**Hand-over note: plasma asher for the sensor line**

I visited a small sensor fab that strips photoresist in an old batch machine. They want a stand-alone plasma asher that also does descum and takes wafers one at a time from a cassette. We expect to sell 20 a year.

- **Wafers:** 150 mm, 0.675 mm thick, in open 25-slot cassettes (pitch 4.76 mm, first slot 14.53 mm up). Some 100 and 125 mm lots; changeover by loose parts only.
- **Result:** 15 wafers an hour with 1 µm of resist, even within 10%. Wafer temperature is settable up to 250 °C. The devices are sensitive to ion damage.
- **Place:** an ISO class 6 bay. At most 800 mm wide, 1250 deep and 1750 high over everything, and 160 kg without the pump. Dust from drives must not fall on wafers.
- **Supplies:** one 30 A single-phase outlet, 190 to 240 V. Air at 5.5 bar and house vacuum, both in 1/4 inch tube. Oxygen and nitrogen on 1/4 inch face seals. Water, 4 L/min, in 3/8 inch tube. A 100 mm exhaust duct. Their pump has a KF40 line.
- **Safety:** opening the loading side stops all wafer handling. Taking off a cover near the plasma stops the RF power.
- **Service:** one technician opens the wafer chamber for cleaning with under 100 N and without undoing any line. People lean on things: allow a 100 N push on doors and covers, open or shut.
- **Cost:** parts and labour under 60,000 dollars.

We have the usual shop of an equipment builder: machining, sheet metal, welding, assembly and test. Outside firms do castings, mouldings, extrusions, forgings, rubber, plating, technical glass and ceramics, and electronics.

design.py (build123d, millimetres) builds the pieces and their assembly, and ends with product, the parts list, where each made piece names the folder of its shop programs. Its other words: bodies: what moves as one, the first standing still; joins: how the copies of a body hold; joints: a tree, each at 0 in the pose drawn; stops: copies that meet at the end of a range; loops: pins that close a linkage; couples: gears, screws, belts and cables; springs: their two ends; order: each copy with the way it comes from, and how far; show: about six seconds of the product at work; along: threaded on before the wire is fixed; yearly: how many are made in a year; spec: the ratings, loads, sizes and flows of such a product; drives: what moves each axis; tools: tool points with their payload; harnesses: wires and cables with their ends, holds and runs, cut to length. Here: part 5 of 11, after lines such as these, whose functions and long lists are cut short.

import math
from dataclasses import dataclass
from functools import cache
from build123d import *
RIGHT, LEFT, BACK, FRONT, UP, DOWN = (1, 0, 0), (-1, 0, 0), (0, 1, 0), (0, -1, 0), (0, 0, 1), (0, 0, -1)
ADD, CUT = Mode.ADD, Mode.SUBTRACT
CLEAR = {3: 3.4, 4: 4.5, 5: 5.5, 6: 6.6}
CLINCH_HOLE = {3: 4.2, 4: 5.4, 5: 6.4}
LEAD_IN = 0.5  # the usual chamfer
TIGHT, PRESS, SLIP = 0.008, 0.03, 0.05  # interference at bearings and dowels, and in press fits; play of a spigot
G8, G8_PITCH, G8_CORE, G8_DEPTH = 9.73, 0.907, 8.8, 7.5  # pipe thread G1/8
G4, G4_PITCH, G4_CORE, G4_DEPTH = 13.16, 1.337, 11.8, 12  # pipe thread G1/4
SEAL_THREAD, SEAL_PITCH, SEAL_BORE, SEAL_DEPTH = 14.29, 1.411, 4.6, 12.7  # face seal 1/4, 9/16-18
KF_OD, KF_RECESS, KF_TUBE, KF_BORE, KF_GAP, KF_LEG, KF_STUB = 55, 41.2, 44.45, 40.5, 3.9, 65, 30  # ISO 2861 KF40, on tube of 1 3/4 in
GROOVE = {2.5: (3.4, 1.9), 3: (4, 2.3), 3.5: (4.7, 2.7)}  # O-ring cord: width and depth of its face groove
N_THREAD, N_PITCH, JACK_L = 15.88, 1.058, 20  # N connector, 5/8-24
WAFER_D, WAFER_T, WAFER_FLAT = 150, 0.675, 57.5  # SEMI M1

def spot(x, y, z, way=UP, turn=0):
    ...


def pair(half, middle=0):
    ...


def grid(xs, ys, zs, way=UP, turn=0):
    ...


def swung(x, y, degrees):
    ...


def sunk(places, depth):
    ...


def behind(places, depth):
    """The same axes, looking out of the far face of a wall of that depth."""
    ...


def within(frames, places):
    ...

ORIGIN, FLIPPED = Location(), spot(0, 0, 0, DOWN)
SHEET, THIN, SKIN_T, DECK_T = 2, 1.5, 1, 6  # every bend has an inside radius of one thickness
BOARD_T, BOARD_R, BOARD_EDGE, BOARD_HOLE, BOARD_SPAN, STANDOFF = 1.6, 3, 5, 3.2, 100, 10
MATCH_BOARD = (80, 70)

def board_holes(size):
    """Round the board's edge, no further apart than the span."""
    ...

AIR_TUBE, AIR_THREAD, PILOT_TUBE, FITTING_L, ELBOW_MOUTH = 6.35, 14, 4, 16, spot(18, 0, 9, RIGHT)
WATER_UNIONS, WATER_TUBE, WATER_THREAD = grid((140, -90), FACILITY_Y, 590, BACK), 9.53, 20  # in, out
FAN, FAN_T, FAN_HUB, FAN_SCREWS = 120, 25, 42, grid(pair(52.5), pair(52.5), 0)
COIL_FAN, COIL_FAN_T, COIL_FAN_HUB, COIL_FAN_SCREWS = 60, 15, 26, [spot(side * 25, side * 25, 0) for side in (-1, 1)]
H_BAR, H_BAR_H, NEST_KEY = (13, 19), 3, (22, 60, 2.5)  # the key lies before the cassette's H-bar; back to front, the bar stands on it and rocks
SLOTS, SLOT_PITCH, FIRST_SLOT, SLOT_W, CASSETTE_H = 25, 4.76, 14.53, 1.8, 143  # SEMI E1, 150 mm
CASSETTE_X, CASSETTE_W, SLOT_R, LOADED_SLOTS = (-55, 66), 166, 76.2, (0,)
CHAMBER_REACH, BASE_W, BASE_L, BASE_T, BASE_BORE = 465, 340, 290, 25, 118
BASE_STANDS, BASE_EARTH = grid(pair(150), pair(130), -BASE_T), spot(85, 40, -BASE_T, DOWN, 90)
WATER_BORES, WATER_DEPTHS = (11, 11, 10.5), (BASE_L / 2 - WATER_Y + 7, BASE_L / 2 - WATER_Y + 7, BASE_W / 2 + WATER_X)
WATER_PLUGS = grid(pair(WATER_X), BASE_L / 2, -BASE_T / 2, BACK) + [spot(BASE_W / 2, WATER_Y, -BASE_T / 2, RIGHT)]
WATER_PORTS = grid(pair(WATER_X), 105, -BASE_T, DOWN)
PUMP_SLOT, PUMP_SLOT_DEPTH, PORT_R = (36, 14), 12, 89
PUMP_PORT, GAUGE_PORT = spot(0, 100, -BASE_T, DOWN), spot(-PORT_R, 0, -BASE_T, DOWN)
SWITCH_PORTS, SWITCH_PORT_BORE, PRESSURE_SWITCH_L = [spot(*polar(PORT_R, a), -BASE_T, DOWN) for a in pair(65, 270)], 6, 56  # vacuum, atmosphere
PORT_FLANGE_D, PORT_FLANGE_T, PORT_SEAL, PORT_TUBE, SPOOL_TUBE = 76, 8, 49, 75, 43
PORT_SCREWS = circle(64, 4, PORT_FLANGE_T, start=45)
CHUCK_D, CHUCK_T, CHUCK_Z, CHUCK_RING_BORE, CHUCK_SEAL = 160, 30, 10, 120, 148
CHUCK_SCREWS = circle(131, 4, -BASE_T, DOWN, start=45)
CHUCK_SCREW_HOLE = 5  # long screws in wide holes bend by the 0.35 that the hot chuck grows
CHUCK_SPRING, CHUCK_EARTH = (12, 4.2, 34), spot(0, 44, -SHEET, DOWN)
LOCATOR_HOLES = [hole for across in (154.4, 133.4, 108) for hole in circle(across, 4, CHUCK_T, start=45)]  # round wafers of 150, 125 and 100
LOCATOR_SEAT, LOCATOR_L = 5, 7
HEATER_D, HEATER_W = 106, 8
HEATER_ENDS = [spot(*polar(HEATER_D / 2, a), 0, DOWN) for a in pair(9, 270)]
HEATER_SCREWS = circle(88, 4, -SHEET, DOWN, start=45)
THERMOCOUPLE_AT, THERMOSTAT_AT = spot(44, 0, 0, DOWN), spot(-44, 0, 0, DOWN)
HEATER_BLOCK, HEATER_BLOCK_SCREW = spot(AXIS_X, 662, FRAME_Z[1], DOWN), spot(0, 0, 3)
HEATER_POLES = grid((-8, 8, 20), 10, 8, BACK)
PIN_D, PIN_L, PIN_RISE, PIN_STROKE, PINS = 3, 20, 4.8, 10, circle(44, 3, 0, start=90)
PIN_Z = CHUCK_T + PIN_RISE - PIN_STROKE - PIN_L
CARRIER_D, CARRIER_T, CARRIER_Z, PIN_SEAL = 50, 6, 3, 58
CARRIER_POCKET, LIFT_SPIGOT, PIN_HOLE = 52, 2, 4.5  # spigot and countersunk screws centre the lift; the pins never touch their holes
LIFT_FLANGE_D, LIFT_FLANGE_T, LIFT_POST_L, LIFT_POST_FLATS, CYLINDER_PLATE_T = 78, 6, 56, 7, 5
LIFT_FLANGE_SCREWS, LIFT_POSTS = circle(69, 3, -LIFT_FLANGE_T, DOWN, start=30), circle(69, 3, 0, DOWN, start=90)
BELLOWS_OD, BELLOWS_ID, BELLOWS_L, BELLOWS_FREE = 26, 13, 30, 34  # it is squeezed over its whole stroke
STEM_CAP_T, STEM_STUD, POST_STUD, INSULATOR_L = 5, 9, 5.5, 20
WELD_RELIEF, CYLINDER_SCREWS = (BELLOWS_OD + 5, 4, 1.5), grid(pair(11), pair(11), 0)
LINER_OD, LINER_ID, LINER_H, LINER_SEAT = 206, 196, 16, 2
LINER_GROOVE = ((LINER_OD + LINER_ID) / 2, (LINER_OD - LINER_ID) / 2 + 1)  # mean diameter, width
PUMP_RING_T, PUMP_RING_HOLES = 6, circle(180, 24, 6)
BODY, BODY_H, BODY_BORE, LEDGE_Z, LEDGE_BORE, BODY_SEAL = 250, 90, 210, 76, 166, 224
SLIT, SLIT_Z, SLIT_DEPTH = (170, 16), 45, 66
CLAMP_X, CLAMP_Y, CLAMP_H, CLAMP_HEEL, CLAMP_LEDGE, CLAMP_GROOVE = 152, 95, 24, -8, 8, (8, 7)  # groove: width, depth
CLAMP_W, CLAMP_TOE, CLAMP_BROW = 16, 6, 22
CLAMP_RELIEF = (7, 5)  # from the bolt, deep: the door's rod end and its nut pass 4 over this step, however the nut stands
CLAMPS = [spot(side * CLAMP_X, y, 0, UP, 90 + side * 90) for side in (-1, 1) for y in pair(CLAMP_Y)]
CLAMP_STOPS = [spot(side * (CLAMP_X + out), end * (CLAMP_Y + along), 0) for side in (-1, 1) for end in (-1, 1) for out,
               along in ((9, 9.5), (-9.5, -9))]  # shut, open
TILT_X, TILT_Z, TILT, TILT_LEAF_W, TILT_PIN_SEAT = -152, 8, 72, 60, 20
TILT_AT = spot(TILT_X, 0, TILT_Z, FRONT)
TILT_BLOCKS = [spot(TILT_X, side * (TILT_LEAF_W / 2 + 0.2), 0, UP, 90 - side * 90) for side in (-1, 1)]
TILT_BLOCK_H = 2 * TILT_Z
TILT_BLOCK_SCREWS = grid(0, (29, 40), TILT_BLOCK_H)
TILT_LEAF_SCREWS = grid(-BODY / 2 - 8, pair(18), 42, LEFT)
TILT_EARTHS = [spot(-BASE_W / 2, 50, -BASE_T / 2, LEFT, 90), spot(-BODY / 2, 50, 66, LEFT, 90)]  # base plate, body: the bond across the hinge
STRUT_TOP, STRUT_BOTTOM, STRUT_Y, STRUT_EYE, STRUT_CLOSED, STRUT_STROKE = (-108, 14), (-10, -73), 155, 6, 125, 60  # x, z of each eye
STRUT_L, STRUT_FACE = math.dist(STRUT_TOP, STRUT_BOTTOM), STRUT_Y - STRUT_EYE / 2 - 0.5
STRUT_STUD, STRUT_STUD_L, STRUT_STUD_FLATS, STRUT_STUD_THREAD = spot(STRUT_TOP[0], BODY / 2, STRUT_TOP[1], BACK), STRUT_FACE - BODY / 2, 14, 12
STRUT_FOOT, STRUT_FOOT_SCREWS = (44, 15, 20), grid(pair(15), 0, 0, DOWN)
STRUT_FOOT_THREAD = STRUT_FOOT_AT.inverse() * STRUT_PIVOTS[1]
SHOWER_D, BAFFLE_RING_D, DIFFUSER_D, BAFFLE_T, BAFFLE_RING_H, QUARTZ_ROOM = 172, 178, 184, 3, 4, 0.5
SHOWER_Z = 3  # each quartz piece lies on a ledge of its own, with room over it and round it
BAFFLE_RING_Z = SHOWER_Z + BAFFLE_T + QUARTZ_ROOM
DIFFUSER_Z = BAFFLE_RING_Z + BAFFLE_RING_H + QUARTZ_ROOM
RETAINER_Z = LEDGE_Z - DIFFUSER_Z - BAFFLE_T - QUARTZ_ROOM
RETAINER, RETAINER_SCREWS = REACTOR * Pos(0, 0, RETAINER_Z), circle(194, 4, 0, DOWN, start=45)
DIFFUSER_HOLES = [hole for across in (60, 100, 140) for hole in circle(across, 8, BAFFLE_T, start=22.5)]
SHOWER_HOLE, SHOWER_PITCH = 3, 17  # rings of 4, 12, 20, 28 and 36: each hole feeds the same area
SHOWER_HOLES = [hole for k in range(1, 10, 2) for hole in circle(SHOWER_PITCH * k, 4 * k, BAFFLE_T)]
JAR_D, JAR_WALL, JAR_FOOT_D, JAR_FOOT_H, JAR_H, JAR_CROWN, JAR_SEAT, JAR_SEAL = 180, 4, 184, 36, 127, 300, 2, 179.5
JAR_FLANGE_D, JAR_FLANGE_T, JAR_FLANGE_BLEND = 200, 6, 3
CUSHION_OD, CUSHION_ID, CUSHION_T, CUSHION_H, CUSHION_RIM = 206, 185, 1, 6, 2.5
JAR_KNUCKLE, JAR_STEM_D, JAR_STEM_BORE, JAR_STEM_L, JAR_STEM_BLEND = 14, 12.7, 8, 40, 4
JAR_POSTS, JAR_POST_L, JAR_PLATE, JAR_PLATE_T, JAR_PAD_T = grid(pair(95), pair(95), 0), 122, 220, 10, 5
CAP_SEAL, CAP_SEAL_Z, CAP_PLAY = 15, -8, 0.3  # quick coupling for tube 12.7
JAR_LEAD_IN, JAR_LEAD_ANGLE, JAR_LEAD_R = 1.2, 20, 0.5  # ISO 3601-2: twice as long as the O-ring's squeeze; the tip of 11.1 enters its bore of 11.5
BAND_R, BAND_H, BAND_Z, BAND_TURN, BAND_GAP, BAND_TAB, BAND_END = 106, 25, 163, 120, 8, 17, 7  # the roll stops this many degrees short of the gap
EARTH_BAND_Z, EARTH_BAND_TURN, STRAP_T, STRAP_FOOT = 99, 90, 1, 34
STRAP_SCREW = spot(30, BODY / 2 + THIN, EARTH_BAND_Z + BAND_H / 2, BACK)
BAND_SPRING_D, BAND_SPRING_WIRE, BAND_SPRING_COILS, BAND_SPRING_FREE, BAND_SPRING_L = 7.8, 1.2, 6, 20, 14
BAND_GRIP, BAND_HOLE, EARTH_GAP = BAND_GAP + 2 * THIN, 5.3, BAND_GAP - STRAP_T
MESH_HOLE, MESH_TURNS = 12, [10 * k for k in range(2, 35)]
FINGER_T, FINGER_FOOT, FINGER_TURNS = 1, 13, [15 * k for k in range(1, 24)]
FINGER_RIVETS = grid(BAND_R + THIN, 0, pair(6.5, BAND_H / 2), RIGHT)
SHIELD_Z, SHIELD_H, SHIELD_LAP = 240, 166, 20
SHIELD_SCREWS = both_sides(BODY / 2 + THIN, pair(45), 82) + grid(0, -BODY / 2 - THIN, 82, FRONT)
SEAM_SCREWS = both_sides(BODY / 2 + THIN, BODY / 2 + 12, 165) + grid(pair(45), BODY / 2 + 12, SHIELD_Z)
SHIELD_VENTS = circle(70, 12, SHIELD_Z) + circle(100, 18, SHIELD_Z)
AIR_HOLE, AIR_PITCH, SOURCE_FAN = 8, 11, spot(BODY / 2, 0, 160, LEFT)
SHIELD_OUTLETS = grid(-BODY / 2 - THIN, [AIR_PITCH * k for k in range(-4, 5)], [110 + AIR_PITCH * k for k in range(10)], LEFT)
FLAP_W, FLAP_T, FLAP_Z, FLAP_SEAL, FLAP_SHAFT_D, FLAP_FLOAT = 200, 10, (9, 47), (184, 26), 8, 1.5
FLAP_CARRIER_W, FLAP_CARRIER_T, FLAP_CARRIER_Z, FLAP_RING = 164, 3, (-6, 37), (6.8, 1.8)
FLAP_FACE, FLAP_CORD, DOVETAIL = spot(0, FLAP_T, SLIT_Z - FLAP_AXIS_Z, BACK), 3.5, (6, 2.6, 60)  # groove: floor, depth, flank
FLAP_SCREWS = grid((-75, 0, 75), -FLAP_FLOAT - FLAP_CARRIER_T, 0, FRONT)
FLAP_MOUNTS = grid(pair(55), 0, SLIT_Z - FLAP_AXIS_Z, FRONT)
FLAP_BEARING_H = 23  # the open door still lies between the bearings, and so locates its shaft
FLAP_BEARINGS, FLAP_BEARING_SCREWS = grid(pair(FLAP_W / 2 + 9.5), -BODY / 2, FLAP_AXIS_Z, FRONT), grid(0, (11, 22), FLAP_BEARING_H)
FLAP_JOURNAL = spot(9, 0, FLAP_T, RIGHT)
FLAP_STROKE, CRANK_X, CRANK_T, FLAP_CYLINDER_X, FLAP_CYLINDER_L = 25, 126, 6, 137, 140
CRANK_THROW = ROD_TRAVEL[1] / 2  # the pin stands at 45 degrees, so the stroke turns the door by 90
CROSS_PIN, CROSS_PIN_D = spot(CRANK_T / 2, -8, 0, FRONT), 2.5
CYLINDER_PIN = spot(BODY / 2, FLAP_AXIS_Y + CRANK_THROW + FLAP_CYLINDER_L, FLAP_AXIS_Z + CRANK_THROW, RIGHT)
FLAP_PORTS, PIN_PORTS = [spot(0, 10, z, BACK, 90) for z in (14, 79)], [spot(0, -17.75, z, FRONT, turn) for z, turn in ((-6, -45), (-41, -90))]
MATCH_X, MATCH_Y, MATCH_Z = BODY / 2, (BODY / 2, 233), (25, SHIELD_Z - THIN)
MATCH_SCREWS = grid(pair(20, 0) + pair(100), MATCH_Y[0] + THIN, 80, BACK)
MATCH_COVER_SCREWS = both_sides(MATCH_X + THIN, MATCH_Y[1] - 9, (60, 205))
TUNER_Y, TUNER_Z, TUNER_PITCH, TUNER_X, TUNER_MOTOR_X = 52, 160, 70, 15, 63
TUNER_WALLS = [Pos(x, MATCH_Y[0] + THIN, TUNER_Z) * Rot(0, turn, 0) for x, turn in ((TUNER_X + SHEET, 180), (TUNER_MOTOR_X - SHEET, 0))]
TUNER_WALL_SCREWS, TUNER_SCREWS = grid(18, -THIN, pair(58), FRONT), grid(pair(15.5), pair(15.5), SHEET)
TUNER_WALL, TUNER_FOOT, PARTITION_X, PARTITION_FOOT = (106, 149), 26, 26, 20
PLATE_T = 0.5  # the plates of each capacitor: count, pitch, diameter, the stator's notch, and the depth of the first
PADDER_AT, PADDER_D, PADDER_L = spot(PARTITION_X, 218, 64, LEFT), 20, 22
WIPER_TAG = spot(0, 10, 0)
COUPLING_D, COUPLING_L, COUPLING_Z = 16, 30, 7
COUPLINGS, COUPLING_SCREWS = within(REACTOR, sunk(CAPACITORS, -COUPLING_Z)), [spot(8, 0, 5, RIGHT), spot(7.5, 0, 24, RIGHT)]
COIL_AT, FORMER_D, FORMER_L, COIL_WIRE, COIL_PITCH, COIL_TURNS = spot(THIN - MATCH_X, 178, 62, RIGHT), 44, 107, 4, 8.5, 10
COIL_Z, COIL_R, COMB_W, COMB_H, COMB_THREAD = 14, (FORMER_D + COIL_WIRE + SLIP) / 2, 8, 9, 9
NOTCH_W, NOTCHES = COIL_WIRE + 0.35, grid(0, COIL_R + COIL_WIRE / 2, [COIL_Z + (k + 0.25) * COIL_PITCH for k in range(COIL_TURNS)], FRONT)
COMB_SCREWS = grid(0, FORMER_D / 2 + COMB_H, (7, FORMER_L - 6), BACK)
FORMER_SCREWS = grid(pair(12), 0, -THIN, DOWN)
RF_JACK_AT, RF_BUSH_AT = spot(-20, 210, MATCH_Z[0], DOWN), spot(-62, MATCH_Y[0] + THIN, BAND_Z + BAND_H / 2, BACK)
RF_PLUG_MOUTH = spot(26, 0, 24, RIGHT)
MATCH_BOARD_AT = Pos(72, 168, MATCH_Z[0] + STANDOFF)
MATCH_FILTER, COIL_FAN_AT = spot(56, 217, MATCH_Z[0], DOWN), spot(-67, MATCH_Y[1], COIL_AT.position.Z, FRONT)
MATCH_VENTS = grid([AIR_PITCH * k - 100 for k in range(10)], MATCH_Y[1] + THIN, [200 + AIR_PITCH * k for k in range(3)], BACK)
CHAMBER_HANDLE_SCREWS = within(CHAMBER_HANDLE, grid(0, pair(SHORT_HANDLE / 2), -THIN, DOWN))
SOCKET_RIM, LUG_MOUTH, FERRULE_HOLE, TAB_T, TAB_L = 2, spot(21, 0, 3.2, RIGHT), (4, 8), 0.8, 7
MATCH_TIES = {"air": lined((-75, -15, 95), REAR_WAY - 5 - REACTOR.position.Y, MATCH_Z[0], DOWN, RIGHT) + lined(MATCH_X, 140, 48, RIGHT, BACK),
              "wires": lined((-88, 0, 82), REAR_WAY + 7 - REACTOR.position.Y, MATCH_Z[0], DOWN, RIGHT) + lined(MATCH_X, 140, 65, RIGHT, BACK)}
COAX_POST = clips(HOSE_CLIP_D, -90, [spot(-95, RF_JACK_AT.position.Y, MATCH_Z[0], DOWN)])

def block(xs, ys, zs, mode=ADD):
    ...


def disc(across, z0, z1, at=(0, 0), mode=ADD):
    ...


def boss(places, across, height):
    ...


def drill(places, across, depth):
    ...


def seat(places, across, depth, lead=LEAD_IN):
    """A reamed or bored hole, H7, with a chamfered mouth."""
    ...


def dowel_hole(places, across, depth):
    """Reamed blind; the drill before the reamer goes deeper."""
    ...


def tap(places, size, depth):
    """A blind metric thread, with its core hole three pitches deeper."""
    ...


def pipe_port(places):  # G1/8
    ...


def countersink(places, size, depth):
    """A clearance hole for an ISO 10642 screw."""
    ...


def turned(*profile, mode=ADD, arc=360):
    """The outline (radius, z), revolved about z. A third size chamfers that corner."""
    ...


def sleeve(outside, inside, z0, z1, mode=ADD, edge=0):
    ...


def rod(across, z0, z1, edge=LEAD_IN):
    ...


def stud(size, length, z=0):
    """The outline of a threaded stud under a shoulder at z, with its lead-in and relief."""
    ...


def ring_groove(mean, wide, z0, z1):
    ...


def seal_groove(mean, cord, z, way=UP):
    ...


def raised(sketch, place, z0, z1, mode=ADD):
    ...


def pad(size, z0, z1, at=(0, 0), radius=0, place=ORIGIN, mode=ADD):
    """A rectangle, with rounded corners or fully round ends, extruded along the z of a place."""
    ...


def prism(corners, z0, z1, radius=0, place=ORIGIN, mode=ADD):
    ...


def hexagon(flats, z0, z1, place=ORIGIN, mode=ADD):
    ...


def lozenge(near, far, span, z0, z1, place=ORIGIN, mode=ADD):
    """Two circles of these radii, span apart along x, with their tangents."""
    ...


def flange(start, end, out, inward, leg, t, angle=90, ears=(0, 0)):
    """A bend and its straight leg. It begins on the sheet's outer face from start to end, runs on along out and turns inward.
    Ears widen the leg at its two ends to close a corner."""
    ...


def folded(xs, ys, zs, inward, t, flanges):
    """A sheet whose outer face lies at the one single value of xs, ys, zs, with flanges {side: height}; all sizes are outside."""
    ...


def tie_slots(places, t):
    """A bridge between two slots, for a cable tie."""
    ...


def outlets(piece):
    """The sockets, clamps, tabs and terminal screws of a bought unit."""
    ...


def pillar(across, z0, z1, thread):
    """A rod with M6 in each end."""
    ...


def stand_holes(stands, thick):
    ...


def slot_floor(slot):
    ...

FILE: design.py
def make_cassette():
    tip, edge = SLOT_R - 7, []
    for slot in range(SLOTS):
        z = slot_floor(slot)
        edge += [(tip, z), (SLOT_R, z), (SLOT_R, z + SLOT_W), (tip, z + 3.6)]
    edge = [(tip, 5), *edge, (tip, CASSETTE_H - 4)]
    with BuildPart() as cassette:
        pad((CASSETTE_X[1] - CASSETTE_X[0], CASSETTE_W), 0, CASSETTE_H, (sum(CASSETTE_X) / 2, 0), 8)
        for xs in zip(CASSETTE_X, H_BAR):
            block(xs, pair(CASSETTE_W / 2 - 20), (0, H_BAR_H), CUT)
        prism(edge + [(-y, z) for y, z in edge[::-1]], CASSETTE_X[0], 0, place=Plane.YZ.location, mode=CUT)
        with BuildSketch(Plane.YZ) as section:
            Polygon((0, edge[0][1]), *edge, (0, edge[-1][1]), align=None)
        revolve(section.sketch, Axis((0, 0, 0), DOWN), 180, mode=CUT)
    return cassette.part


@cache
def make_wafer():
    flat = math.sqrt(WAFER_D ** 2 - WAFER_FLAT ** 2) / 2
    with BuildPart() as wafer:
        disc(WAFER_D, 0, WAFER_T)
        block((-WAFER_D, -flat), pair(WAFER_D), (0, WAFER_T), CUT)
    return wafer.part

# ---------------------------------------------------------------- Reactor: base, chuck and pin lift

def make_base_plate():
    with BuildPart() as base:
        pad((BASE_W, BASE_L), -BASE_T, 0, radius=6)
        disc(BASE_BORE, -BASE_T, 0, mode=CUT)
        seal_groove(CHUCK_SEAL, 3.5, 0)
        ring_groove(*LINER_GROOVE, -LINER_SEAT, 0)
        seal_groove(BODY_SEAL, 3.5, 0)  # the ring stays here when the chamber is tilted
        drill(CHUCK_SCREWS, CHUCK_SCREW_HOLE, BASE_T)
        tap([BASE_EARTH, TILT_EARTHS[0]], 4, 9)
        pad(PUMP_SLOT, -PUMP_SLOT_DEPTH, 0, (0, PORT_R), PUMP_SLOT[1] / 2, mode=CUT)
        drill([PUMP_PORT], KF_BORE, 17)
        tap(sunk(within(PUMP_PORT, PORT_SCREWS), PORT_FLANGE_T), 5, 10)
        drill([GAUGE_PORT], G4_CORE, BASE_T)
        drill([GAUGE_PORT], G4, G4_DEPTH)
        for plug, across, depth in zip(WATER_PLUGS, WATER_BORES, WATER_DEPTHS):  # the waterway: three gun drillings in a U
            drill([plug], across, depth)
        pipe_port(WATER_PORTS + SWITCH_PORTS)
        drill(SWITCH_PORTS, SWITCH_PORT_BORE, BASE_T)
        drill(WATER_PLUGS, G4, G4_DEPTH)
        drill(WATER_PLUGS, G4_CORE, G4_DEPTH + 3 * G4_PITCH)
        stand_holes(BASE_STANDS, BASE_T)
        tap(CLAMPS, 6, 13)
        dowel_hole(CLAMP_STOPS, 3, 7)
        tap(sunk(within(TILT_BLOCKS, TILT_BLOCK_SCREWS), TILT_BLOCK_H), 5, 14)
    return base.part


def make_water_fitting():
    with BuildPart() as fitting:
        disc(G8, -6, 0)
        hexagon(17, 0, 20)
        disc(6, -6, 20, mode=CUT)
        disc(WATER_TUBE, 5, 20, mode=CUT)
    return fitting.part


def make_chuck_ring():
    """Zirconia, stabilised with magnesia: with the chuck at 250 C it passes about 360 W of the heater's 750 to the cooled base.
    The disc springs let it dish as it warms, which keeps its hoop stress near 30 MPa."""
    with BuildPart() as ring:
        sleeve(CHUCK_D, CHUCK_RING_BORE, 0, CHUCK_Z, edge=LEAD_IN)
        drill(sunk(CHUCK_SCREWS, BASE_T), CHUCK_SCREW_HOLE, CHUCK_Z)
    return ring.part


def make_liner_ring():
    with BuildPart() as ring:
        sleeve(LINER_OD, LINER_ID, 0, LINER_H, edge=LEAD_IN)
    return ring.part


def make_pump_ring():
    with BuildPart() as ring:
        sleeve(LINER_OD, CHUCK_D + 3, 0, PUMP_RING_T, edge=LEAD_IN)
        sleeve(LINER_ID - 1, LINER_ID - 7, -3, 1, edge=LEAD_IN)
        drill(PUMP_RING_HOLES, 5, PUMP_RING_T)
    return ring.part


def make_chuck():
    """Its underside is in air inside the ceramic ring; the pocket for the pin carrier is in vacuum."""
    with BuildPart() as chuck:
        rod(CHUCK_D, 0, CHUCK_T)
        disc(CARRIER_POCKET, 0, CARRIER_Z + CARRIER_T + PIN_STROKE + 1, mode=CUT)
        ring_groove(HEATER_D, HEATER_W, 0, HEATER_W)
        seal_groove(CHUCK_SEAL, 3.5, 0, DOWN)
        drill(sunk(PINS, -CHUCK_T), PIN_HOLE, CHUCK_T)
        drill(LOCATOR_HOLES, PIN_D, LOCATOR_SEAT)
        tap(sunk(CHUCK_SCREWS, BASE_T), 4, 13)
        tap(sunk(LIFT_FLANGE_SCREWS, LIFT_FLANGE_T) + sunk([CHUCK_EARTH], SHEET) + [THERMOSTAT_AT], 4, 9)
        tap(sunk(HEATER_SCREWS, SHEET), 3, 7)
        tap([THERMOCOUPLE_AT], 6, 8)
        drill([THERMOCOUPLE_AT], 3.2, CHUCK_T - 5)
    return chuck.part


def make_heater():
    with BuildPart() as heater:
        sleeve(HEATER_D + HEATER_W - 0.1, HEATER_D - HEATER_W + 0.1, 0, HEATER_W)
        block(pair(3), (-HEATER_D, 0), (0, HEATER_W), CUT)
        boss(HEATER_ENDS, 6, 30)
    return heater.part


def make_heater_clamp():
    with BuildPart() as ring:
        sleeve(BASE_BORE - 2, LIFT_FLANGE_D + 1, -SHEET, 0)
        drill(HEATER_SCREWS, CLEAR[3], SHEET)
        drill([CHUCK_EARTH], CLEAR[4], SHEET)
        drill(sunk([THERMOCOUPLE_AT, THERMOSTAT_AT], -SHEET), 12, SHEET)
        pad((26, 20), -SHEET, 0, (0, -HEATER_D / 2 - 4), 3, mode=CUT)
    return ring.part


def make_thermocouple():
    with BuildPart() as probe:
        disc(3, 5 - CHUCK_T, 40)
        disc(6, -7, 0)
        hexagon(8, 0, 12)
    return probe.part


def make_thermostat():
    with BuildPart() as switch:
        disc(4, -6, 0)
        hexagon(8, 0, 12)
        disc(16, 12, 24)
        outlets("Thermostat")
    return switch.part


def make_heater_terminal():
    """The supply cable ends here, away from the chuck's heat."""
    with BuildPart() as terminal:
        pad((40, 20), 0, 17, (6, 0), 2)
        outlets("Heater terminal")
        drill(grid([pole.position.X for pole in HEATER_POLES], pair(5), 17), 5, 3)
        disc(8.5, HEATER_BLOCK_SCREW.position.Z, 17, mode=CUT)
        drill([HEATER_BLOCK_SCREW], CLEAR[4], 17)
    return terminal.part


def make_lift_pin():
    with BuildPart() as pin:
        rod(PIN_D - SLIP, 0, PIN_L, 0.4)
    return pin.part


def make_locator_pin():
    """Its cone guides the wafer as the lift pins sink."""
    with BuildPart() as pin:
        turned((0, 0), ((PIN_D - SLIP) / 2, 0, 0.3), ((PIN_D - SLIP) / 2, LOCATOR_L - 1.2), (0.7, LOCATOR_L), (0, LOCATOR_L))
    return pin.part


def make_pin_carrier():
    with BuildPart() as carrier:
        rod(CARRIER_D, 0, CARRIER_T)
        drill(sunk(PINS, -CARRIER_T), 1.5, CARRIER_T)  # vents
        drill(sunk(PINS, -CARRIER_T), PIN_D, CARRIER_Z + CARRIER_T - PIN_Z)
        countersink([spot(0, 0, CARRIER_T)], 4, CARRIER_T)
    return carrier.part


def make_lift_flange():
    rim, spigot = LIFT_FLANGE_D / 2, (CARRIER_POCKET - SLIP) / 2
    with BuildPart() as plate:
        turned((4.5, -LIFT_FLANGE_T, 0.3), (rim, -LIFT_FLANGE_T, 0.3), (rim, 0, 0.3), (spigot, 0), (spigot, LIFT_SPIGOT, 0.3), (4.5, LIFT_SPIGOT, 0.3))
        ring_groove(*WELD_RELIEF[:2], -LIFT_FLANGE_T, WELD_RELIEF[2] - LIFT_FLANGE_T)  # leaves a lip to which the bellows is laser welded
        seal_groove(PIN_SEAL, 2.5, 0)
        drill(LIFT_FLANGE_SCREWS, CLEAR[4], LIFT_FLANGE_T)
        drill(sunk(LIFT_POSTS, -LIFT_FLANGE_T), 4, LIFT_FLANGE_T)  # M4
    return plate.part


def make_bellows():
    with BuildPart() as bellows:
        sleeve(BELLOWS_OD, BELLOWS_ID, 0, BELLOWS_L)
    return bellows.part


def make_lift_stem():
    """Its cap closes the bellows at z = 0; an M6 stud below goes into the insulator."""
    top = BELLOWS_L + LIFT_FLANGE_T + CARRIER_Z
    with BuildPart() as stem:
        turned(*stud(6, STEM_STUD, -STEM_CAP_T), (BELLOWS_OD / 2, -STEM_CAP_T, LEAD_IN), (BELLOWS_OD / 2, 0), (4, 0, LEAD_IN), (4, top, 0.3), (0, top))
        tap([spot(0, 0, top)], 4, 8)
    return stem.part


def make_bellows_insulator():
    with BuildPart() as insulator:
        sleeve(16, 6, -INSULATOR_L, 0, edge=0.3)  # M6 right through
    return insulator.part


def make_lift_post():
    with BuildPart() as post:
        hexagon(LIFT_POST_FLATS, 0, LIFT_POST_L)
        turned(*stud(4, POST_STUD), (0, 0))
        tap([spot(0, 0, LIFT_POST_L)], 4, 9)
    return post.part


def make_cylinder_plate():
    with BuildPart() as plate:
        sleeve(LIFT_FLANGE_D + 4, 18, 0, CYLINDER_PLATE_T)
        countersink(sunk(CYLINDER_SCREWS, -CYLINDER_PLATE_T), 5, CYLINDER_PLATE_T)
        countersink(LIFT_POSTS, 4, CYLINDER_PLATE_T)
    return plate.part


def make_pin_cylinder_body():
    with BuildPart() as body:
        pad((35.5, 35.5), -47, 0, radius=3.5)
        drill(CYLINDER_SCREWS, 5, 10)
        drill(PIN_PORTS, 5, 4.5)
        disc(10.1, -20, 0, mode=CUT)
        disc(20, -35, -27 + PIN_STROKE, mode=CUT)
        outlets("Pin cylinder body")
    return body.part


def make_pin_cylinder_rod():
    with BuildPart() as piston:
        disc(19.9, -35, -27)
        disc(10, -27, 6)
        disc(6, -2, 6, mode=CUT)
    return piston.part


# ---------------------------------------------------------------- Reactor: chamber, source and door

def make_chamber_body():
    """The rear face, the upper edge of the other three where the shield lies, and the seat of the earth lug are masked in anodising."""
    with BuildPart() as body:
        pad((BODY, BODY), 0, BODY_H, radius=5)
        seat([FLIPPED], BODY_BORE, LEDGE_Z)
        disc(LEDGE_BORE, LEDGE_Z, BODY_H, mode=CUT)
        seat([spot(0, 0, BODY_H)], CUSHION_OD + 1, JAR_SEAT)
        seal_groove(JAR_SEAL, 3.5, BODY_H - JAR_SEAT + CUSHION_T)  # its depth counts from the top of the cushion
        pad(SLIT, -SLIT_DEPTH, 0, radius=SLIT[1] / 2, place=spot(0, -BODY / 2, SLIT_Z, FRONT), mode=CUT)
        for side in (-1, 1):  # the clamps' toes bear in these grooves
            block((side * (BODY / 2 - CLAMP_GROOVE[1]), side * BODY / 2), pair(BODY / 2), (CLAMP_LEDGE, CLAMP_LEDGE + CLAMP_GROOVE[0]), CUT)
        tap(sunk(RETAINER_SCREWS, LEDGE_Z), 4, 7)
        tap(sunk(JAR_POSTS, -BODY_H), 6, 12)
        tap(sunk(TILT_LEAF_SCREWS, 8), 6, 14)
        tap(sunk(within(FLAP_BEARINGS, FLAP_BEARING_SCREWS), FLAP_BEARING_H) + sunk(SHIELD_SCREWS + MATCH_SCREWS, THIN) + TILT_EARTHS[1:], 4, 9)
        tap([CYLINDER_PIN], 5, 10)
        tap([STRUT_STUD], 8, STRUT_STUD_THREAD + 2)
    return body.part


def make_swing_clamp():
    """Its heel stands on the base plate and its toe in the body's groove."""
    toe = CLAMP_X - BODY / 2 + 5.5
    with BuildPart() as clamp:
        pad((toe + 15, CLAMP_W), 0, CLAMP_H, ((toe - 15) / 2, 0), 5)
        block((CLAMP_HEEL, toe), pair(CLAMP_W / 2), (0, CLAMP_LEDGE), CUT)
        block((CLAMP_BROW, toe), pair(CLAMP_W / 2), (CLAMP_LEDGE + CLAMP_TOE, CLAMP_H), CUT)
        block((CLAMP_RELIEF[0], toe), pair(CLAMP_W / 2), (CLAMP_H - CLAMP_RELIEF[1], CLAMP_H), CUT)
        disc(6.2, 0, CLAMP_H, mode=CUT)
    return clamp.part


def make_tilt_block():
    with BuildPart() as bearing:
        block(pair(8), (0, 46), (0, TILT_BLOCK_H))
        seat([spot(0, 0, TILT_Z, FRONT)], 8, TILT_PIN_SEAT)
        drill(TILT_BLOCK_SCREWS, CLEAR[5], TILT_BLOCK_H)
    return bearing.part


def make_tilt_leaf():
    """It turns about its z; the horn comes down on the base plate when the chamber is past centre."""
    wall = -BODY / 2 - TILT_X
    horn = [swung(x, y, -TILT) for x, y in ((-17, 2), (-17, -TILT_Z), (-10, -TILT_Z), (0, -6))]
    with BuildPart() as leaf:
        prism([(3, -5), (wall, 12), (wall, 42), (wall - 8, 42), (wall - 8, 24), *horn], *pair(TILT_LEAF_W / 2))
        disc(14.5, *pair(TILT_LEAF_W / 2))
        fillet([edge for edge in leaf.edges().filter_by(Axis.Z) if edge.is_interior], 4.5)
        disc(8.1, *pair(TILT_LEAF_W / 2), mode=CUT)
        drill(within(TILT_AT.inverse(), TILT_LEAF_SCREWS), CLEAR[6], 8)
    return leaf.part


def make_strut_stud():
    """It carries the strut's upper eye out beyond the base plate's edge."""
    with BuildPart() as post:
        hexagon(STRUT_STUD_FLATS, 0, STRUT_STUD_L)
        turned(*stud(8, STRUT_STUD_THREAD), (0, 0))
        tap([spot(0, 0, STRUT_STUD_L)], 5, 10)
    return post.part


def make_strut_foot():
    with BuildPart() as foot:
        pad(STRUT_FOOT[:2], 0, STRUT_FOOT[2], radius=3)
        tap(STRUT_FOOT_SCREWS, 6, 14)
        drill([STRUT_FOOT_THREAD], 5, STRUT_FOOT[1])  # M5
    return foot.part


def strut_eye(z):
    eye = [spot(-STRUT_EYE / 2, 0, z, RIGHT)]
    boss(eye, 12, STRUT_EYE)
    drill(sunk(eye, -STRUT_EYE), 6.05, STRUT_EYE)


def make_strut_tube():
    """Its eye lies on the origin, along x."""
    with BuildPart() as tube:
        rod(15, 16, 106, 1)
        block(pair(STRUT_EYE / 2), pair(4), (0, 16))
        strut_eye(0)
        disc(12, 22, 32 + STRUT_STROKE, mode=CUT)
        disc(6.05, 22, 106, mode=CUT)
    return tube.part


def make_strut_rod():
    piston = 22 + STRUT_L - STRUT_CLOSED
    with BuildPart() as plunger:
        disc(11.9, piston, piston + 10)
        disc(6, piston, STRUT_L - 14)
        block(pair(STRUT_EYE / 2), pair(4), (STRUT_L - 14, STRUT_L))
        strut_eye(STRUT_L)
    return plunger.part


def make_diffuser():
    with BuildPart() as plate:
        disc(DIFFUSER_D, 0, BAFFLE_T)
        drill(DIFFUSER_HOLES, 6, BAFFLE_T)
    return plate.part


def make_showerhead():
    with BuildPart() as plate:
        disc(SHOWER_D, 0, BAFFLE_T)
        drill(SHOWER_HOLES, SHOWER_HOLE, BAFFLE_T)  # none lies under a hole of the diffuser
    return plate.part


def make_baffle_ring():
    """It lines the room between the two plates, where metal would take up the oxygen atoms."""
    with BuildPart() as ring:
        sleeve(BAFFLE_RING_D, LEDGE_BORE, 0, BAFFLE_RING_H)
    return ring.part


def make_baffle_retainer():
    high = LEDGE_Z - RETAINER_Z
    with BuildPart() as ring:
        sleeve(BODY_BORE - 4, LEDGE_BORE, 0, high, edge=LEAD_IN)
        for across, z in ((SHOWER_D, SHOWER_Z), (BAFFLE_RING_D, BAFFLE_RING_Z), (DIFFUSER_D, DIFFUSER_Z)):
            seat([spot(0, 0, high)], across + 2 * QUARTZ_ROOM, high - z)
        drill(RETAINER_SCREWS, 5.3, high)
    return ring.part


def jar_outline(radius, high, crown, knuckle):
    shoulder = high - crown + math.sqrt(crown ** 2 - radius ** 2)
    with BuildSketch(Plane.XZ) as half:
        with BuildLine():
            Polyline((0, high), (0, 0), (radius, 0), (radius, shoulder))
            RadiusArc((radius, shoulder), (0, high), -crown)
        make_face()
        fillet(half.vertices().group_by(Axis.X)[-1].sort_by(Axis.Y)[-1], knuckle)
    return half.sketch


def make_bell_jar():
    stem, top = JAR_STEM_D / 2, JAR_H + JAR_STEM_L
    tip = stem - JAR_LEAD_IN * math.tan(math.radians(JAR_LEAD_ANGLE))
    with BuildPart() as jar:
        revolve(jar_outline(JAR_D / 2, JAR_H, JAR_CROWN, JAR_KNUCKLE), Axis.Z)
        turned((0, 0), (JAR_FOOT_D / 2, 0), (JAR_FOOT_D / 2, JAR_FOOT_H), (JAR_D / 2, JAR_FOOT_H + 4), (0, JAR_FOOT_H + 4))
        disc(JAR_FLANGE_D, 0, JAR_FLANGE_T)
        fillet(jar.edges().filter_by(GeomType.CIRCLE).filter_by_position(Axis.Z, *pair(0.5, JAR_FLANGE_T)).sort_by(SortBy.RADIUS)[0], JAR_FLANGE_BLEND)
        turned((0, JAR_H - 2), (stem, JAR_H - 2), (stem, top - JAR_LEAD_IN), (tip, top), (0, top))
        fillet(jar.edges().filter_by(GeomType.CIRCLE).filter_by_position(Axis.Z, top - JAR_LEAD_IN - 1, top + 1), JAR_LEAD_R)
        revolve(jar_outline(JAR_D / 2 - JAR_WALL, JAR_H - JAR_WALL, JAR_CROWN - JAR_WALL, JAR_KNUCKLE - JAR_WALL), Axis.Z, mode=CUT)
        disc(JAR_STEM_BORE, JAR_H - 10, top, mode=CUT)
        fillet(jar.edges().filter_by(Plane.XY).filter_by_position(Axis.Z, JAR_H - JAR_WALL - 1, JAR_H), JAR_STEM_BLEND)
    return jar.part


def make_jar_cushion():
    """It centres the jar and carries its ground flange, at 0.6 MPa under vacuum, so that the quartz touches no metal."""
    rim = CUSHION_OD / 2 - CUSHION_RIM
    with BuildPart() as cushion:
        turned((CUSHION_ID / 2, 0), (CUSHION_OD / 2, 0), (CUSHION_OD / 2, CUSHION_H), (rim, CUSHION_H, LEAD_IN), (rim, CUSHION_T), (CUSHION_ID / 2, CUSHION_T))
    return cushion.part


def make_jar_post():
    return pillar(14, 0, JAR_POST_L, 17)


def make_jar_retainer():
    with BuildPart() as plate:
        pad((JAR_PLATE, JAR_PLATE), 0, JAR_PLATE_T, radius=15)
        disc(130, 0, JAR_PLATE_T, mode=CUT)
        drill(sunk(JAR_POSTS, -JAR_PLATE_T), CLEAR[6], JAR_PLATE_T)
    return plate.part


def make_jar_pad():
    with BuildPart() as ring:
        sleeve(156, 136, -JAR_PAD_T, 0)
    return ring.part


def make_gas_cap():
    """A quick coupling on the jar's stem, whose end lies at z = 0, with a 1/4 tube socket at its side."""
    with BuildPart() as cap:
        disc(22, -14, -2)
        hexagon(19, -2, 12)
        boss([spot(0, 0, 5, RIGHT)], 12, 26)
        disc(JAR_STEM_D + CAP_PLAY, -14, 0, mode=CUT)
        disc(JAR_STEM_D + 2 * GROOVE[2.5][1], *pair(GROOVE[2.5][0] / 2, CAP_SEAL_Z), mode=CUT)
        disc(JAR_STEM_BORE, 0, 8, mode=CUT)
        drill([spot(26, 0, 5, RIGHT)], SEAL_BORE, 26)
        drill([spot(26, 0, 5, RIGHT)], AIR_TUBE + 0.1, 14)
    return cap.part


def band_screw(radius, gap=BAND_GAP):
    return spot(radius + BAND_TAB - 6, gap / 2 + THIN, BAND_H / 2, BACK)


def band(radius, gap=BAND_GAP):
    """A rolled strip of that inside radius. It runs out straight into two tabs, which a spring draws together."""
    with BuildSketch() as section:
        for more, half_gap, bend, mode in ((THIN, gap / 2 + THIN, THIN, ADD), (0, gap / 2, 2 * THIN, CUT)):
            x, y = polar(radius + more, BAND_END)
            root = x + (y - half_gap) * math.tan(math.radians(BAND_END))
            with BuildLine():
                ThreePointArc((x, y), (-radius - more, 0), (x, -y))
                for side in (-1, 1):
                    FilletPolyline((x, side * y), (root, side * half_gap), (radius + BAND_TAB, side * half_gap), radius=bend)
                Line((radius + BAND_TAB, -half_gap), (radius + BAND_TAB, half_gap))
            make_face(mode=mode)
    raised(section.sketch, ORIGIN, 0, BAND_H)
    drill([band_screw(radius, gap)], BAND_HOLE, gap + 2 * THIN)


def finger_rivets():
    return within([Rot(0, 0, turn) for turn in FINGER_TURNS], FINGER_RIVETS)


def make_electrode_band():
    with BuildPart() as electrode:
        band(BAND_R)
        drill(sunk(finger_rivets(), -1), 2.6, THIN + 2)
    return electrode.part


def make_earth_band():
    """The mesh electrode: a perforated strip, through which the quartz sheds its heat."""
    hole = spot(JAR_FOOT_D / 2 + THIN + 1, 0, BAND_H / 2, RIGHT)
    with BuildPart() as electrode:
        band(JAR_FOOT_D / 2, EARTH_GAP)
        drill(within([Rot(0, 0, turn) for turn in MESH_TURNS], [hole]), MESH_HOLE, THIN + 2)
    return electrode.part


def make_band_spring():
    with BuildPart() as spring:
        sleeve(BAND_SPRING_D, BAND_SPRING_D - 2 * BAND_SPRING_WIRE, 0, BAND_SPRING_L)
    return spring.part


def make_earth_strap():
    """It takes the RF return, at the band's full width, from the earth band's tab straight to the bare wall of the matching box."""
    tab, eye = EARTH_GAP / 2 + THIN, band_screw(JAR_FOOT_D / 2).position.X
    with BuildPart() as strap:
        folded(tab, (eye - 6, BODY / 2), (EARTH_BAND_Z, EARTH_BAND_Z + BAND_H), RIGHT, STRAP_T, {BACK: STRAP_FOOT})
        drill([spot(tab, eye, STRAP_SCREW.position.Z, LEFT)], BAND_HOLE, STRAP_T)
        drill(sunk([STRAP_SCREW], THIN), CLEAR[4], STRAP_T)
    return strap.part


def make_electrode_finger():
    """Its foot is riveted inside the band, and the edge of its leg bears on the quartz."""
    heel, back = 4.5 - FINGER_FOOT, BAND_R - 0.2
    with BuildPart() as finger:
        folded(back, (heel, 4.5), (0, BAND_H), LEFT, FINGER_T, {FRONT: back - math.sqrt((JAR_D / 2) ** 2 - (heel + FINGER_T) ** 2)})
        drill(FINGER_RIVETS, 2.6, 4)
    return finger.part


def air_holes(fan, size):
    """Round holes over a fan's mouth, small enough to keep fingers out and the RF in."""
    steps = [AIR_PITCH * k for k in range(-5, 6)]
    return within(fan, [hole for hole in grid(steps, steps, 0) if hole.position.length < (size - AIR_HOLE) / 2 - 1])


def make_rf_shield():
    """Its roof and sides lap over the matching box."""
    half, rear = BODY / 2 + THIN, BODY / 2 + SHIELD_LAP
    with BuildPart() as shield:
        folded(pair(half), (-half, rear), SHIELD_Z, DOWN, THIN, dict.fromkeys((LEFT, RIGHT, FRONT), SHIELD_H))
        for side in (-1, 1):  # the bends stop short of the box's corners
            block((side * (half - 3 * THIN), side * half), (BODY / 2 - 1, rear), (SHIELD_Z - 3 * THIN, SHIELD_Z), CUT)
        drill([spot(0, 0, SHIELD_Z)], 18, THIN)
        drill(SHIELD_VENTS, 5, THIN)
        drill(SHIELD_OUTLETS + air_holes(SOURCE_FAN, FAN), AIR_HOLE, THIN)
        drill(within(SOURCE_FAN, FAN_SCREWS), CLEAR[5], THIN)
        drill(SHIELD_SCREWS + SEAM_SCREWS, CLEAR[4], THIN)
    return shield.part


def round_the_slit(section):
    """A section, drawn about its own origin, swept along the door seal's line."""
    straight, radius = (FLAP_SEAL[0] - FLAP_SEAL[1]) / 2, FLAP_SEAL[1] / 2
    with BuildPart() as loop:
        with BuildLine() as track:
            Line((-straight, -radius), (straight, -radius))
            CenterArc((straight, 0), radius, -90, 180)
            Line((straight, radius), (-straight, radius))
            CenterArc((-straight, 0), radius, 90, 180)
        sweep(Plane.YZ.offset(-straight) * Pos(-radius, 0) * section, track.wire())
    return loop.part


def make_wafer_door():
    """It turns about x; its sealing face looks to +y."""
    tip, deep, flank = DOVETAIL
    with BuildSketch() as section:
        Trapezoid(tip, deep, flank, align=(Align.CENTER, Align.MAX))
    groove = round_the_slit(section.sketch)
    with BuildPart() as door:
        block(pair(FLAP_W / 2), (0, FLAP_T), FLAP_Z)
        with Locations(FLAP_FACE):
            add(groove, mode=CUT)
        drill([FLAP_FACE * Pos(0, FLAP_SEAL[1] / 2)], tip + 0.2, deep)  # the dovetail cutter enters here
        tap(FLAP_MOUNTS, 4, 5)
    return door.part


def make_door_carrier():
    (low, high), face = FLAP_CARRIER_Z, spot(0, -FLAP_FLOAT, 0, FRONT)
    with BuildPart() as carrier:
        pad((FLAP_CARRIER_W, high - low), 0, FLAP_CARRIER_T, (0, (low + high) / 2), 3, face)
        drill(FLAP_SCREWS, CLEAR[3], FLAP_CARRIER_T)
        drill(sunk(FLAP_MOUNTS, -FLAP_FLOAT - FLAP_CARRIER_T), CLEAR[5], FLAP_CARRIER_T)
    return carrier.part


def make_door_seal():
    with BuildSketch() as cord:
        Circle(FLAP_CORD / 2)
    return round_the_slit(cord.sketch)

def make_door_shaft():
    with BuildPart() as shaft:
        boss([spot(-FLAP_W / 2 - 19, 0, 0, RIGHT)], FLAP_SHAFT_D - SLIP, FLAP_W / 2 + 19 + CRANK_X + CRANK_T)
        chamfer(shaft.edges().filter_by(GeomType.CIRCLE), LEAD_IN)
        block(pair(FLAP_CARRIER_W / 2 + 1), (-5, -FLAP_FLOAT), pair(5), CUT)  # the carrier lies on this flat
        drill(sunk(FLAP_SCREWS, FLAP_CARRIER_T), 3, FLAP_SHAFT_D)  # M3
        drill([Pos(CRANK_X, 0) * CROSS_PIN], CROSS_PIN_D, 2 * FLAP_SHAFT_D)
    return shaft.part


def make_door_bearing():
    with BuildPart() as bearing:
        pad((18, 36), 0, FLAP_BEARING_H, (0, 10))
        drill([FLAP_JOURNAL], FLAP_SHAFT_D, 18)
        drill(FLAP_BEARING_SCREWS, CLEAR[4], FLAP_BEARING_H)
    return bearing.part


def make_door_crank():
    with BuildPart() as crank:
        lozenge(8, 6, math.hypot(CRANK_THROW, CRANK_THROW), 0, CRANK_T, Plane.YZ.location * Rot(0, 0, 45))
        drill([spot(CRANK_T, 0, 0, RIGHT)], FLAP_SHAFT_D, CRANK_T)
        drill([spot(CRANK_T, CRANK_THROW, CRANK_THROW, RIGHT)], 5, CRANK_T)  # M5
        drill([CROSS_PIN], CROSS_PIN_D, 3 * FLAP_SHAFT_D)
    return crank.part


def make_door_cylinder_body():
    """Its rear pivot lies on the origin, along x."""
    with BuildPart() as body:
        turned((0, 8), (10, 8), (10, 20), (8.65, 20), (8.65, 73), (10, 73), (10, 85), (8, 85), (8, 102), (3.05, 102), (3.05, 73), (8, 73), (8, 20), (0, 20))
        block(pair(6), pair(7.9), (0, 8))
        boss([spot(-6, 0, 0, RIGHT)], 15.8, 12)
        drill([spot(6, 0, 0, RIGHT)], 6.03, 12)
        boss(sunk(FLAP_PORTS, 1.5), 9, 1.5)
        drill(FLAP_PORTS, 5, 5)
        for z in (34, 59):  # reed switches on their bands
            sleeve(18.3, 17, z - 3, z + 3)
            pad((5, 6), z - 8, z + 8, (11, 0))
    return body.part


def make_door_cylinder_rod():
    with BuildPart() as piston:
        disc(15.9, 20, 73 - FLAP_STROKE)
        disc(6, 20, 121)
    return piston.part


def make_rod_end():
    with BuildPart() as eye:
        disc(10, -30, -11)
        block(pair(3), pair(4), (-12, 0))
        boss([spot(-4.5, 0, 0, RIGHT)], 18, 9)
        drill([spot(4.5, 0, 0, RIGHT)], 6.03, 9)
        disc(6, -30, -15, mode=CUT)
    return eye.part


# ---------------------------------------------------------------- Matching box

def make_match_box():
    with BuildPart() as box:
        folded(pair(MATCH_X), MATCH_Y[0], MATCH_Z, BACK, THIN, dict.fromkeys((LEFT, RIGHT, UP, DOWN), MATCH_Y[1] - MATCH_Y[0] - THIN))
        drill([*MATCH_SCREWS, STRAP_SCREW] + within(COIL_AT, FORMER_SCREWS) + within(TUNER_WALLS, TUNER_WALL_SCREWS), CLEAR[4], THIN)
        drill(sunk(MATCH_COVER_SCREWS + SEAM_SCREWS, THIN), CLINCH_HOLE[4], THIN)
        drill(behind(within(MATCH_BOARD_AT, board_holes(MATCH_BOARD)), BOARD_T + STANDOFF), CLINCH_HOLE[3], THIN)
        drill([RF_JACK_AT, RF_BUSH_AT, MATCH_FILTER], 16.1, THIN)
        drill(CHAMBER_HANDLE_SCREWS, CLEAR[5], THIN)
        drill(COAX_POST, CLINCH_HOLE[4], THIN)
        tie_slots(sum(MATCH_TIES.values(), []), THIN)
    return box.part


def make_match_cover():
    with BuildPart() as cover:
        folded(pair(MATCH_X + THIN), MATCH_Y[1] + THIN, MATCH_Z, FRONT, THIN, {LEFT: 19, RIGHT: 19})
        drill(MATCH_COVER_SCREWS, CLEAR[4], THIN)
        drill(MATCH_VENTS + air_holes(COIL_FAN_AT, COIL_FAN), AIR_HOLE, THIN)
        drill(within(COIL_FAN_AT, COIL_FAN_SCREWS), CLEAR[5], THIN)
    return cover.part


def make_tuner_wall():
    """One carries the two capacitors and one their motors."""
    seats = grid(SHEET, TUNER_Y, pair(TUNER_PITCH / 2), LEFT)
    with BuildPart() as wall:
        folded(0, (0, TUNER_WALL[0]), pair(TUNER_WALL[1] / 2), RIGHT, SHEET, {FRONT: TUNER_FOOT})
        drill(sunk(seats, -SHEET), 22.2, SHEET)
        drill(within(seats, TUNER_SCREWS), CLEAR[3], SHEET)
        drill(sunk(TUNER_WALL_SCREWS, THIN), CLINCH_HOLE[4], SHEET)
    return wall.part


def make_match_partition():
    """With the motors' wall, which stands over its upper flange, it shuts the board and the steppers off from the RF."""
    ys, floor, top = (MATCH_Y[0] + 2 * THIN, MATCH_Y[1] - 0.5), MATCH_Z[0] + THIN, TUNER_Z - TUNER_WALL[1] / 2 - 0.5
    with BuildPart() as partition:
        folded(PARTITION_X, ys, (floor + 2 * THIN, top), RIGHT, THIN, {UP: TUNER_MOTOR_X + 4 - PARTITION_X})
        flange(*[(PARTITION_X + THIN, y, floor + 2 * THIN) for y in ys], DOWN, LEFT, PARTITION_FOOT - 2 * THIN, THIN)
        drill([PADDER_AT], CLEAR[4], THIN)
    return partition.part


def make_padder():
    """A ceramic doorknob capacitor: one end is screwed to earth, the other has a solder post."""
    with BuildPart() as padder:
        disc(10, 0, PADDER_L)
        rod(PADDER_D, 2, PADDER_L - 2, 2)
        disc(4, PADDER_L, PADDER_L + 6)
        drill([FLIPPED], 4, 8)
    return padder.part


def make_match_filter():
    with BuildPart() as body:
        disc(N_THREAD, -8, 0)
        hexagon(20, 0, 3)
        disc(14, 3, 10)
        drill([spot(0, 0, 10), spot(0, 0, -8, DOWN)], 8, 3)
    return body.part


def make_capacitor_stator(count, pitch, across, notch, depth):
    with BuildPart() as stator:
        for z in (-6, -92):
            pad((56, 56), z, z + 6, radius=4)  # ceramic end plates
        boss(grid(pair(23), -23, -86), 6, 80)
        for k in range(count + 1):
            block(pair(across / 2 + 0.5), (-across / 2 - 0.5, 0), pair(PLATE_T / 2, -depth - pitch * k))
        pad((4, TAB_T), 0, 6, place=WIPER_TAG)  # of the rotor's wiper
        disc(notch, -86, -6, mode=CUT)
        disc(6.05, -92, 0, mode=CUT)
        drill(sunk(TUNER_SCREWS, SHEET), 3, 5)
    return stator.part


def make_capacitor_rotor(count, pitch, across, notch, depth):
    with BuildPart() as rotor:
        boss(grid(0, 0, [-depth - pitch * (k + 0.5) - PLATE_T / 2 for k in range(count)]), across, PLATE_T)
        block((0, across), pair(across), (-90, 0), CUT)
        disc(6, -92, 18)
        disc(9, -85.9, -6.1)
    return rotor.part


def make_stepper_case():
    with BuildPart() as case:
        pad((42.3, 42.3), -34, 0)
        chamfer(case.edges().filter_by(Axis.Z), 4)
        disc(22, -48, 2)  # pilot, and the potentiometer at the rear
        disc(5.1, -20, 2, mode=CUT)
        drill(sunk(TUNER_SCREWS, SHEET), 3, 4.5)
        outlets("Stepper case")
    return case.part


def make_stepper_shaft():
    with BuildPart() as shaft:
        disc(5, -20, 24)
    return shaft.part


def make_tuner_coupling():
    with BuildPart() as coupling:
        rod(COUPLING_D, 0, COUPLING_L)
        dowel_hole([FLIPPED], 6, 11.5)
        dowel_hole([spot(0, 0, COUPLING_L)], 5, 13.5)
        drill(sunk(COUPLING_SCREWS, -0.5), 3, 7)  # M3
    return coupling.part


def make_coil_comb():
    """It holds the turns on the former, at their pitch."""
    foot = FORMER_D / 2
    with BuildPart() as comb:
        block(pair(COMB_W / 2), (foot, foot + COMB_H), (1, FORMER_L))
        for notch in NOTCHES:
            pad((COMB_W, NOTCH_W), 0, COMB_H, place=notch, mode=CUT)
        drill(COMB_SCREWS, CLEAR[3], COMB_H)
    return comb.part


def make_coil_former():
    with BuildPart() as former:
        rod(FORMER_D, 0, FORMER_L)
        disc(FORMER_D - 12, 18, FORMER_L, mode=CUT)
        tap(sunk(FORMER_SCREWS, THIN), 4, 12)
        tap(sunk(COMB_SCREWS, COMB_H), 3, COMB_THREAD)
    return former.part


def make_match_coil():
    with BuildPart() as coil:
        with BuildLine():
            path = Helix(COIL_PITCH, COIL_PITCH * COIL_TURNS, COIL_R)
        with BuildSketch(Plane(path @ 0, z_dir=path % 0)):
            Circle(COIL_WIRE / 2)
        sweep(is_frenet=True)
    return coil.part


def make_rf_plug():
    """Its nut runs 8 down over the jack, whose face lies on z = 0."""
    reach, _, high = RF_PLUG_MOUTH.position
    with BuildPart() as plug:
        turned((0, 0), (N_THREAD / 2, 0), (N_THREAD / 2, -8), (10, -8), (10, 10), (7, 12), (7, high + 7), (0, high + 7))
        boss(sunk([RF_PLUG_MOUTH], reach), 9, reach)
    return plug.part


def make_rf_bush():
    """It carries the electrode's lead through the box's wall."""
    with BuildPart() as bush:
        turned((1.6, -9), (N_THREAD / 2, -9, 0.5), (N_THREAD / 2, 0), (10, 0), (10, 3), (5, 7), (1.6, 7))
    return bush.part


def make_rf_jack():  # N, 5/8-24
    with BuildPart() as jack:
        disc(N_THREAD, -8, JACK_L)
        hexagon(20, 0, 3)
        disc(8.1, JACK_L - 9.1, JACK_L, mode=CUT)
        sleeve(3, 1.65, JACK_L - 9.1, JACK_L - 3.9)
        disc(3, -14, -8)
    return jack.part


# ---------------------------------------------------------------- Vacuum line

@cache
def make_kf_stub(length=KF_STUB):
    """A KF40 flange with its face on z = 0, and its tube."""
    back = 3 + math.tan(math.radians(15)) * (KF_OD - KF_TUBE) / 2
    with BuildPart() as stub:
        turned((KF_BORE / 2, 2.5), (KF_RECESS / 2, 2.5), (KF_RECESS / 2, 0), (KF_OD / 2, 0), (KF_OD / 2, 3), (KF_TUBE / 2, back),
               (KF_TUBE / 2, length), (KF_BORE / 2, length))
    return stub.part


def kf_ports(places, length):
    stub = make_kf_stub(length)
    with Locations(*places):
        add(stub)


def make_port_flange():
    with BuildPart() as plate:
        rod(PORT_FLANGE_D, 0, PORT_FLANGE_T)
        disc(KF_BORE, 0, PORT_FLANGE_T, mode=CUT)
        disc(KF_TUBE + 0.1, PORT_FLANGE_T - 3, PORT_FLANGE_T, mode=CUT)
        seal_groove(PORT_SEAL, 3, 0, DOWN)
        drill(PORT_SCREWS, CLEAR[5], PORT_FLANGE_T)
    return plate.part


def make_port_tube():
    with BuildPart() as tube:
        sleeve(KF_TUBE, KF_BORE, 0, PORT_TUBE)
    return tube.part


def make_spool_tube():
    with BuildPart() as tube:
        sleeve(KF_TUBE, KF_BORE, 0, SPOOL_TUBE)
    return tube.part


def make_centering_ring():
    with BuildPart() as ring:
        sleeve(41, 40, -4, 4)
        sleeve(42, 40, *pair(KF_GAP / 2))
    return ring.part
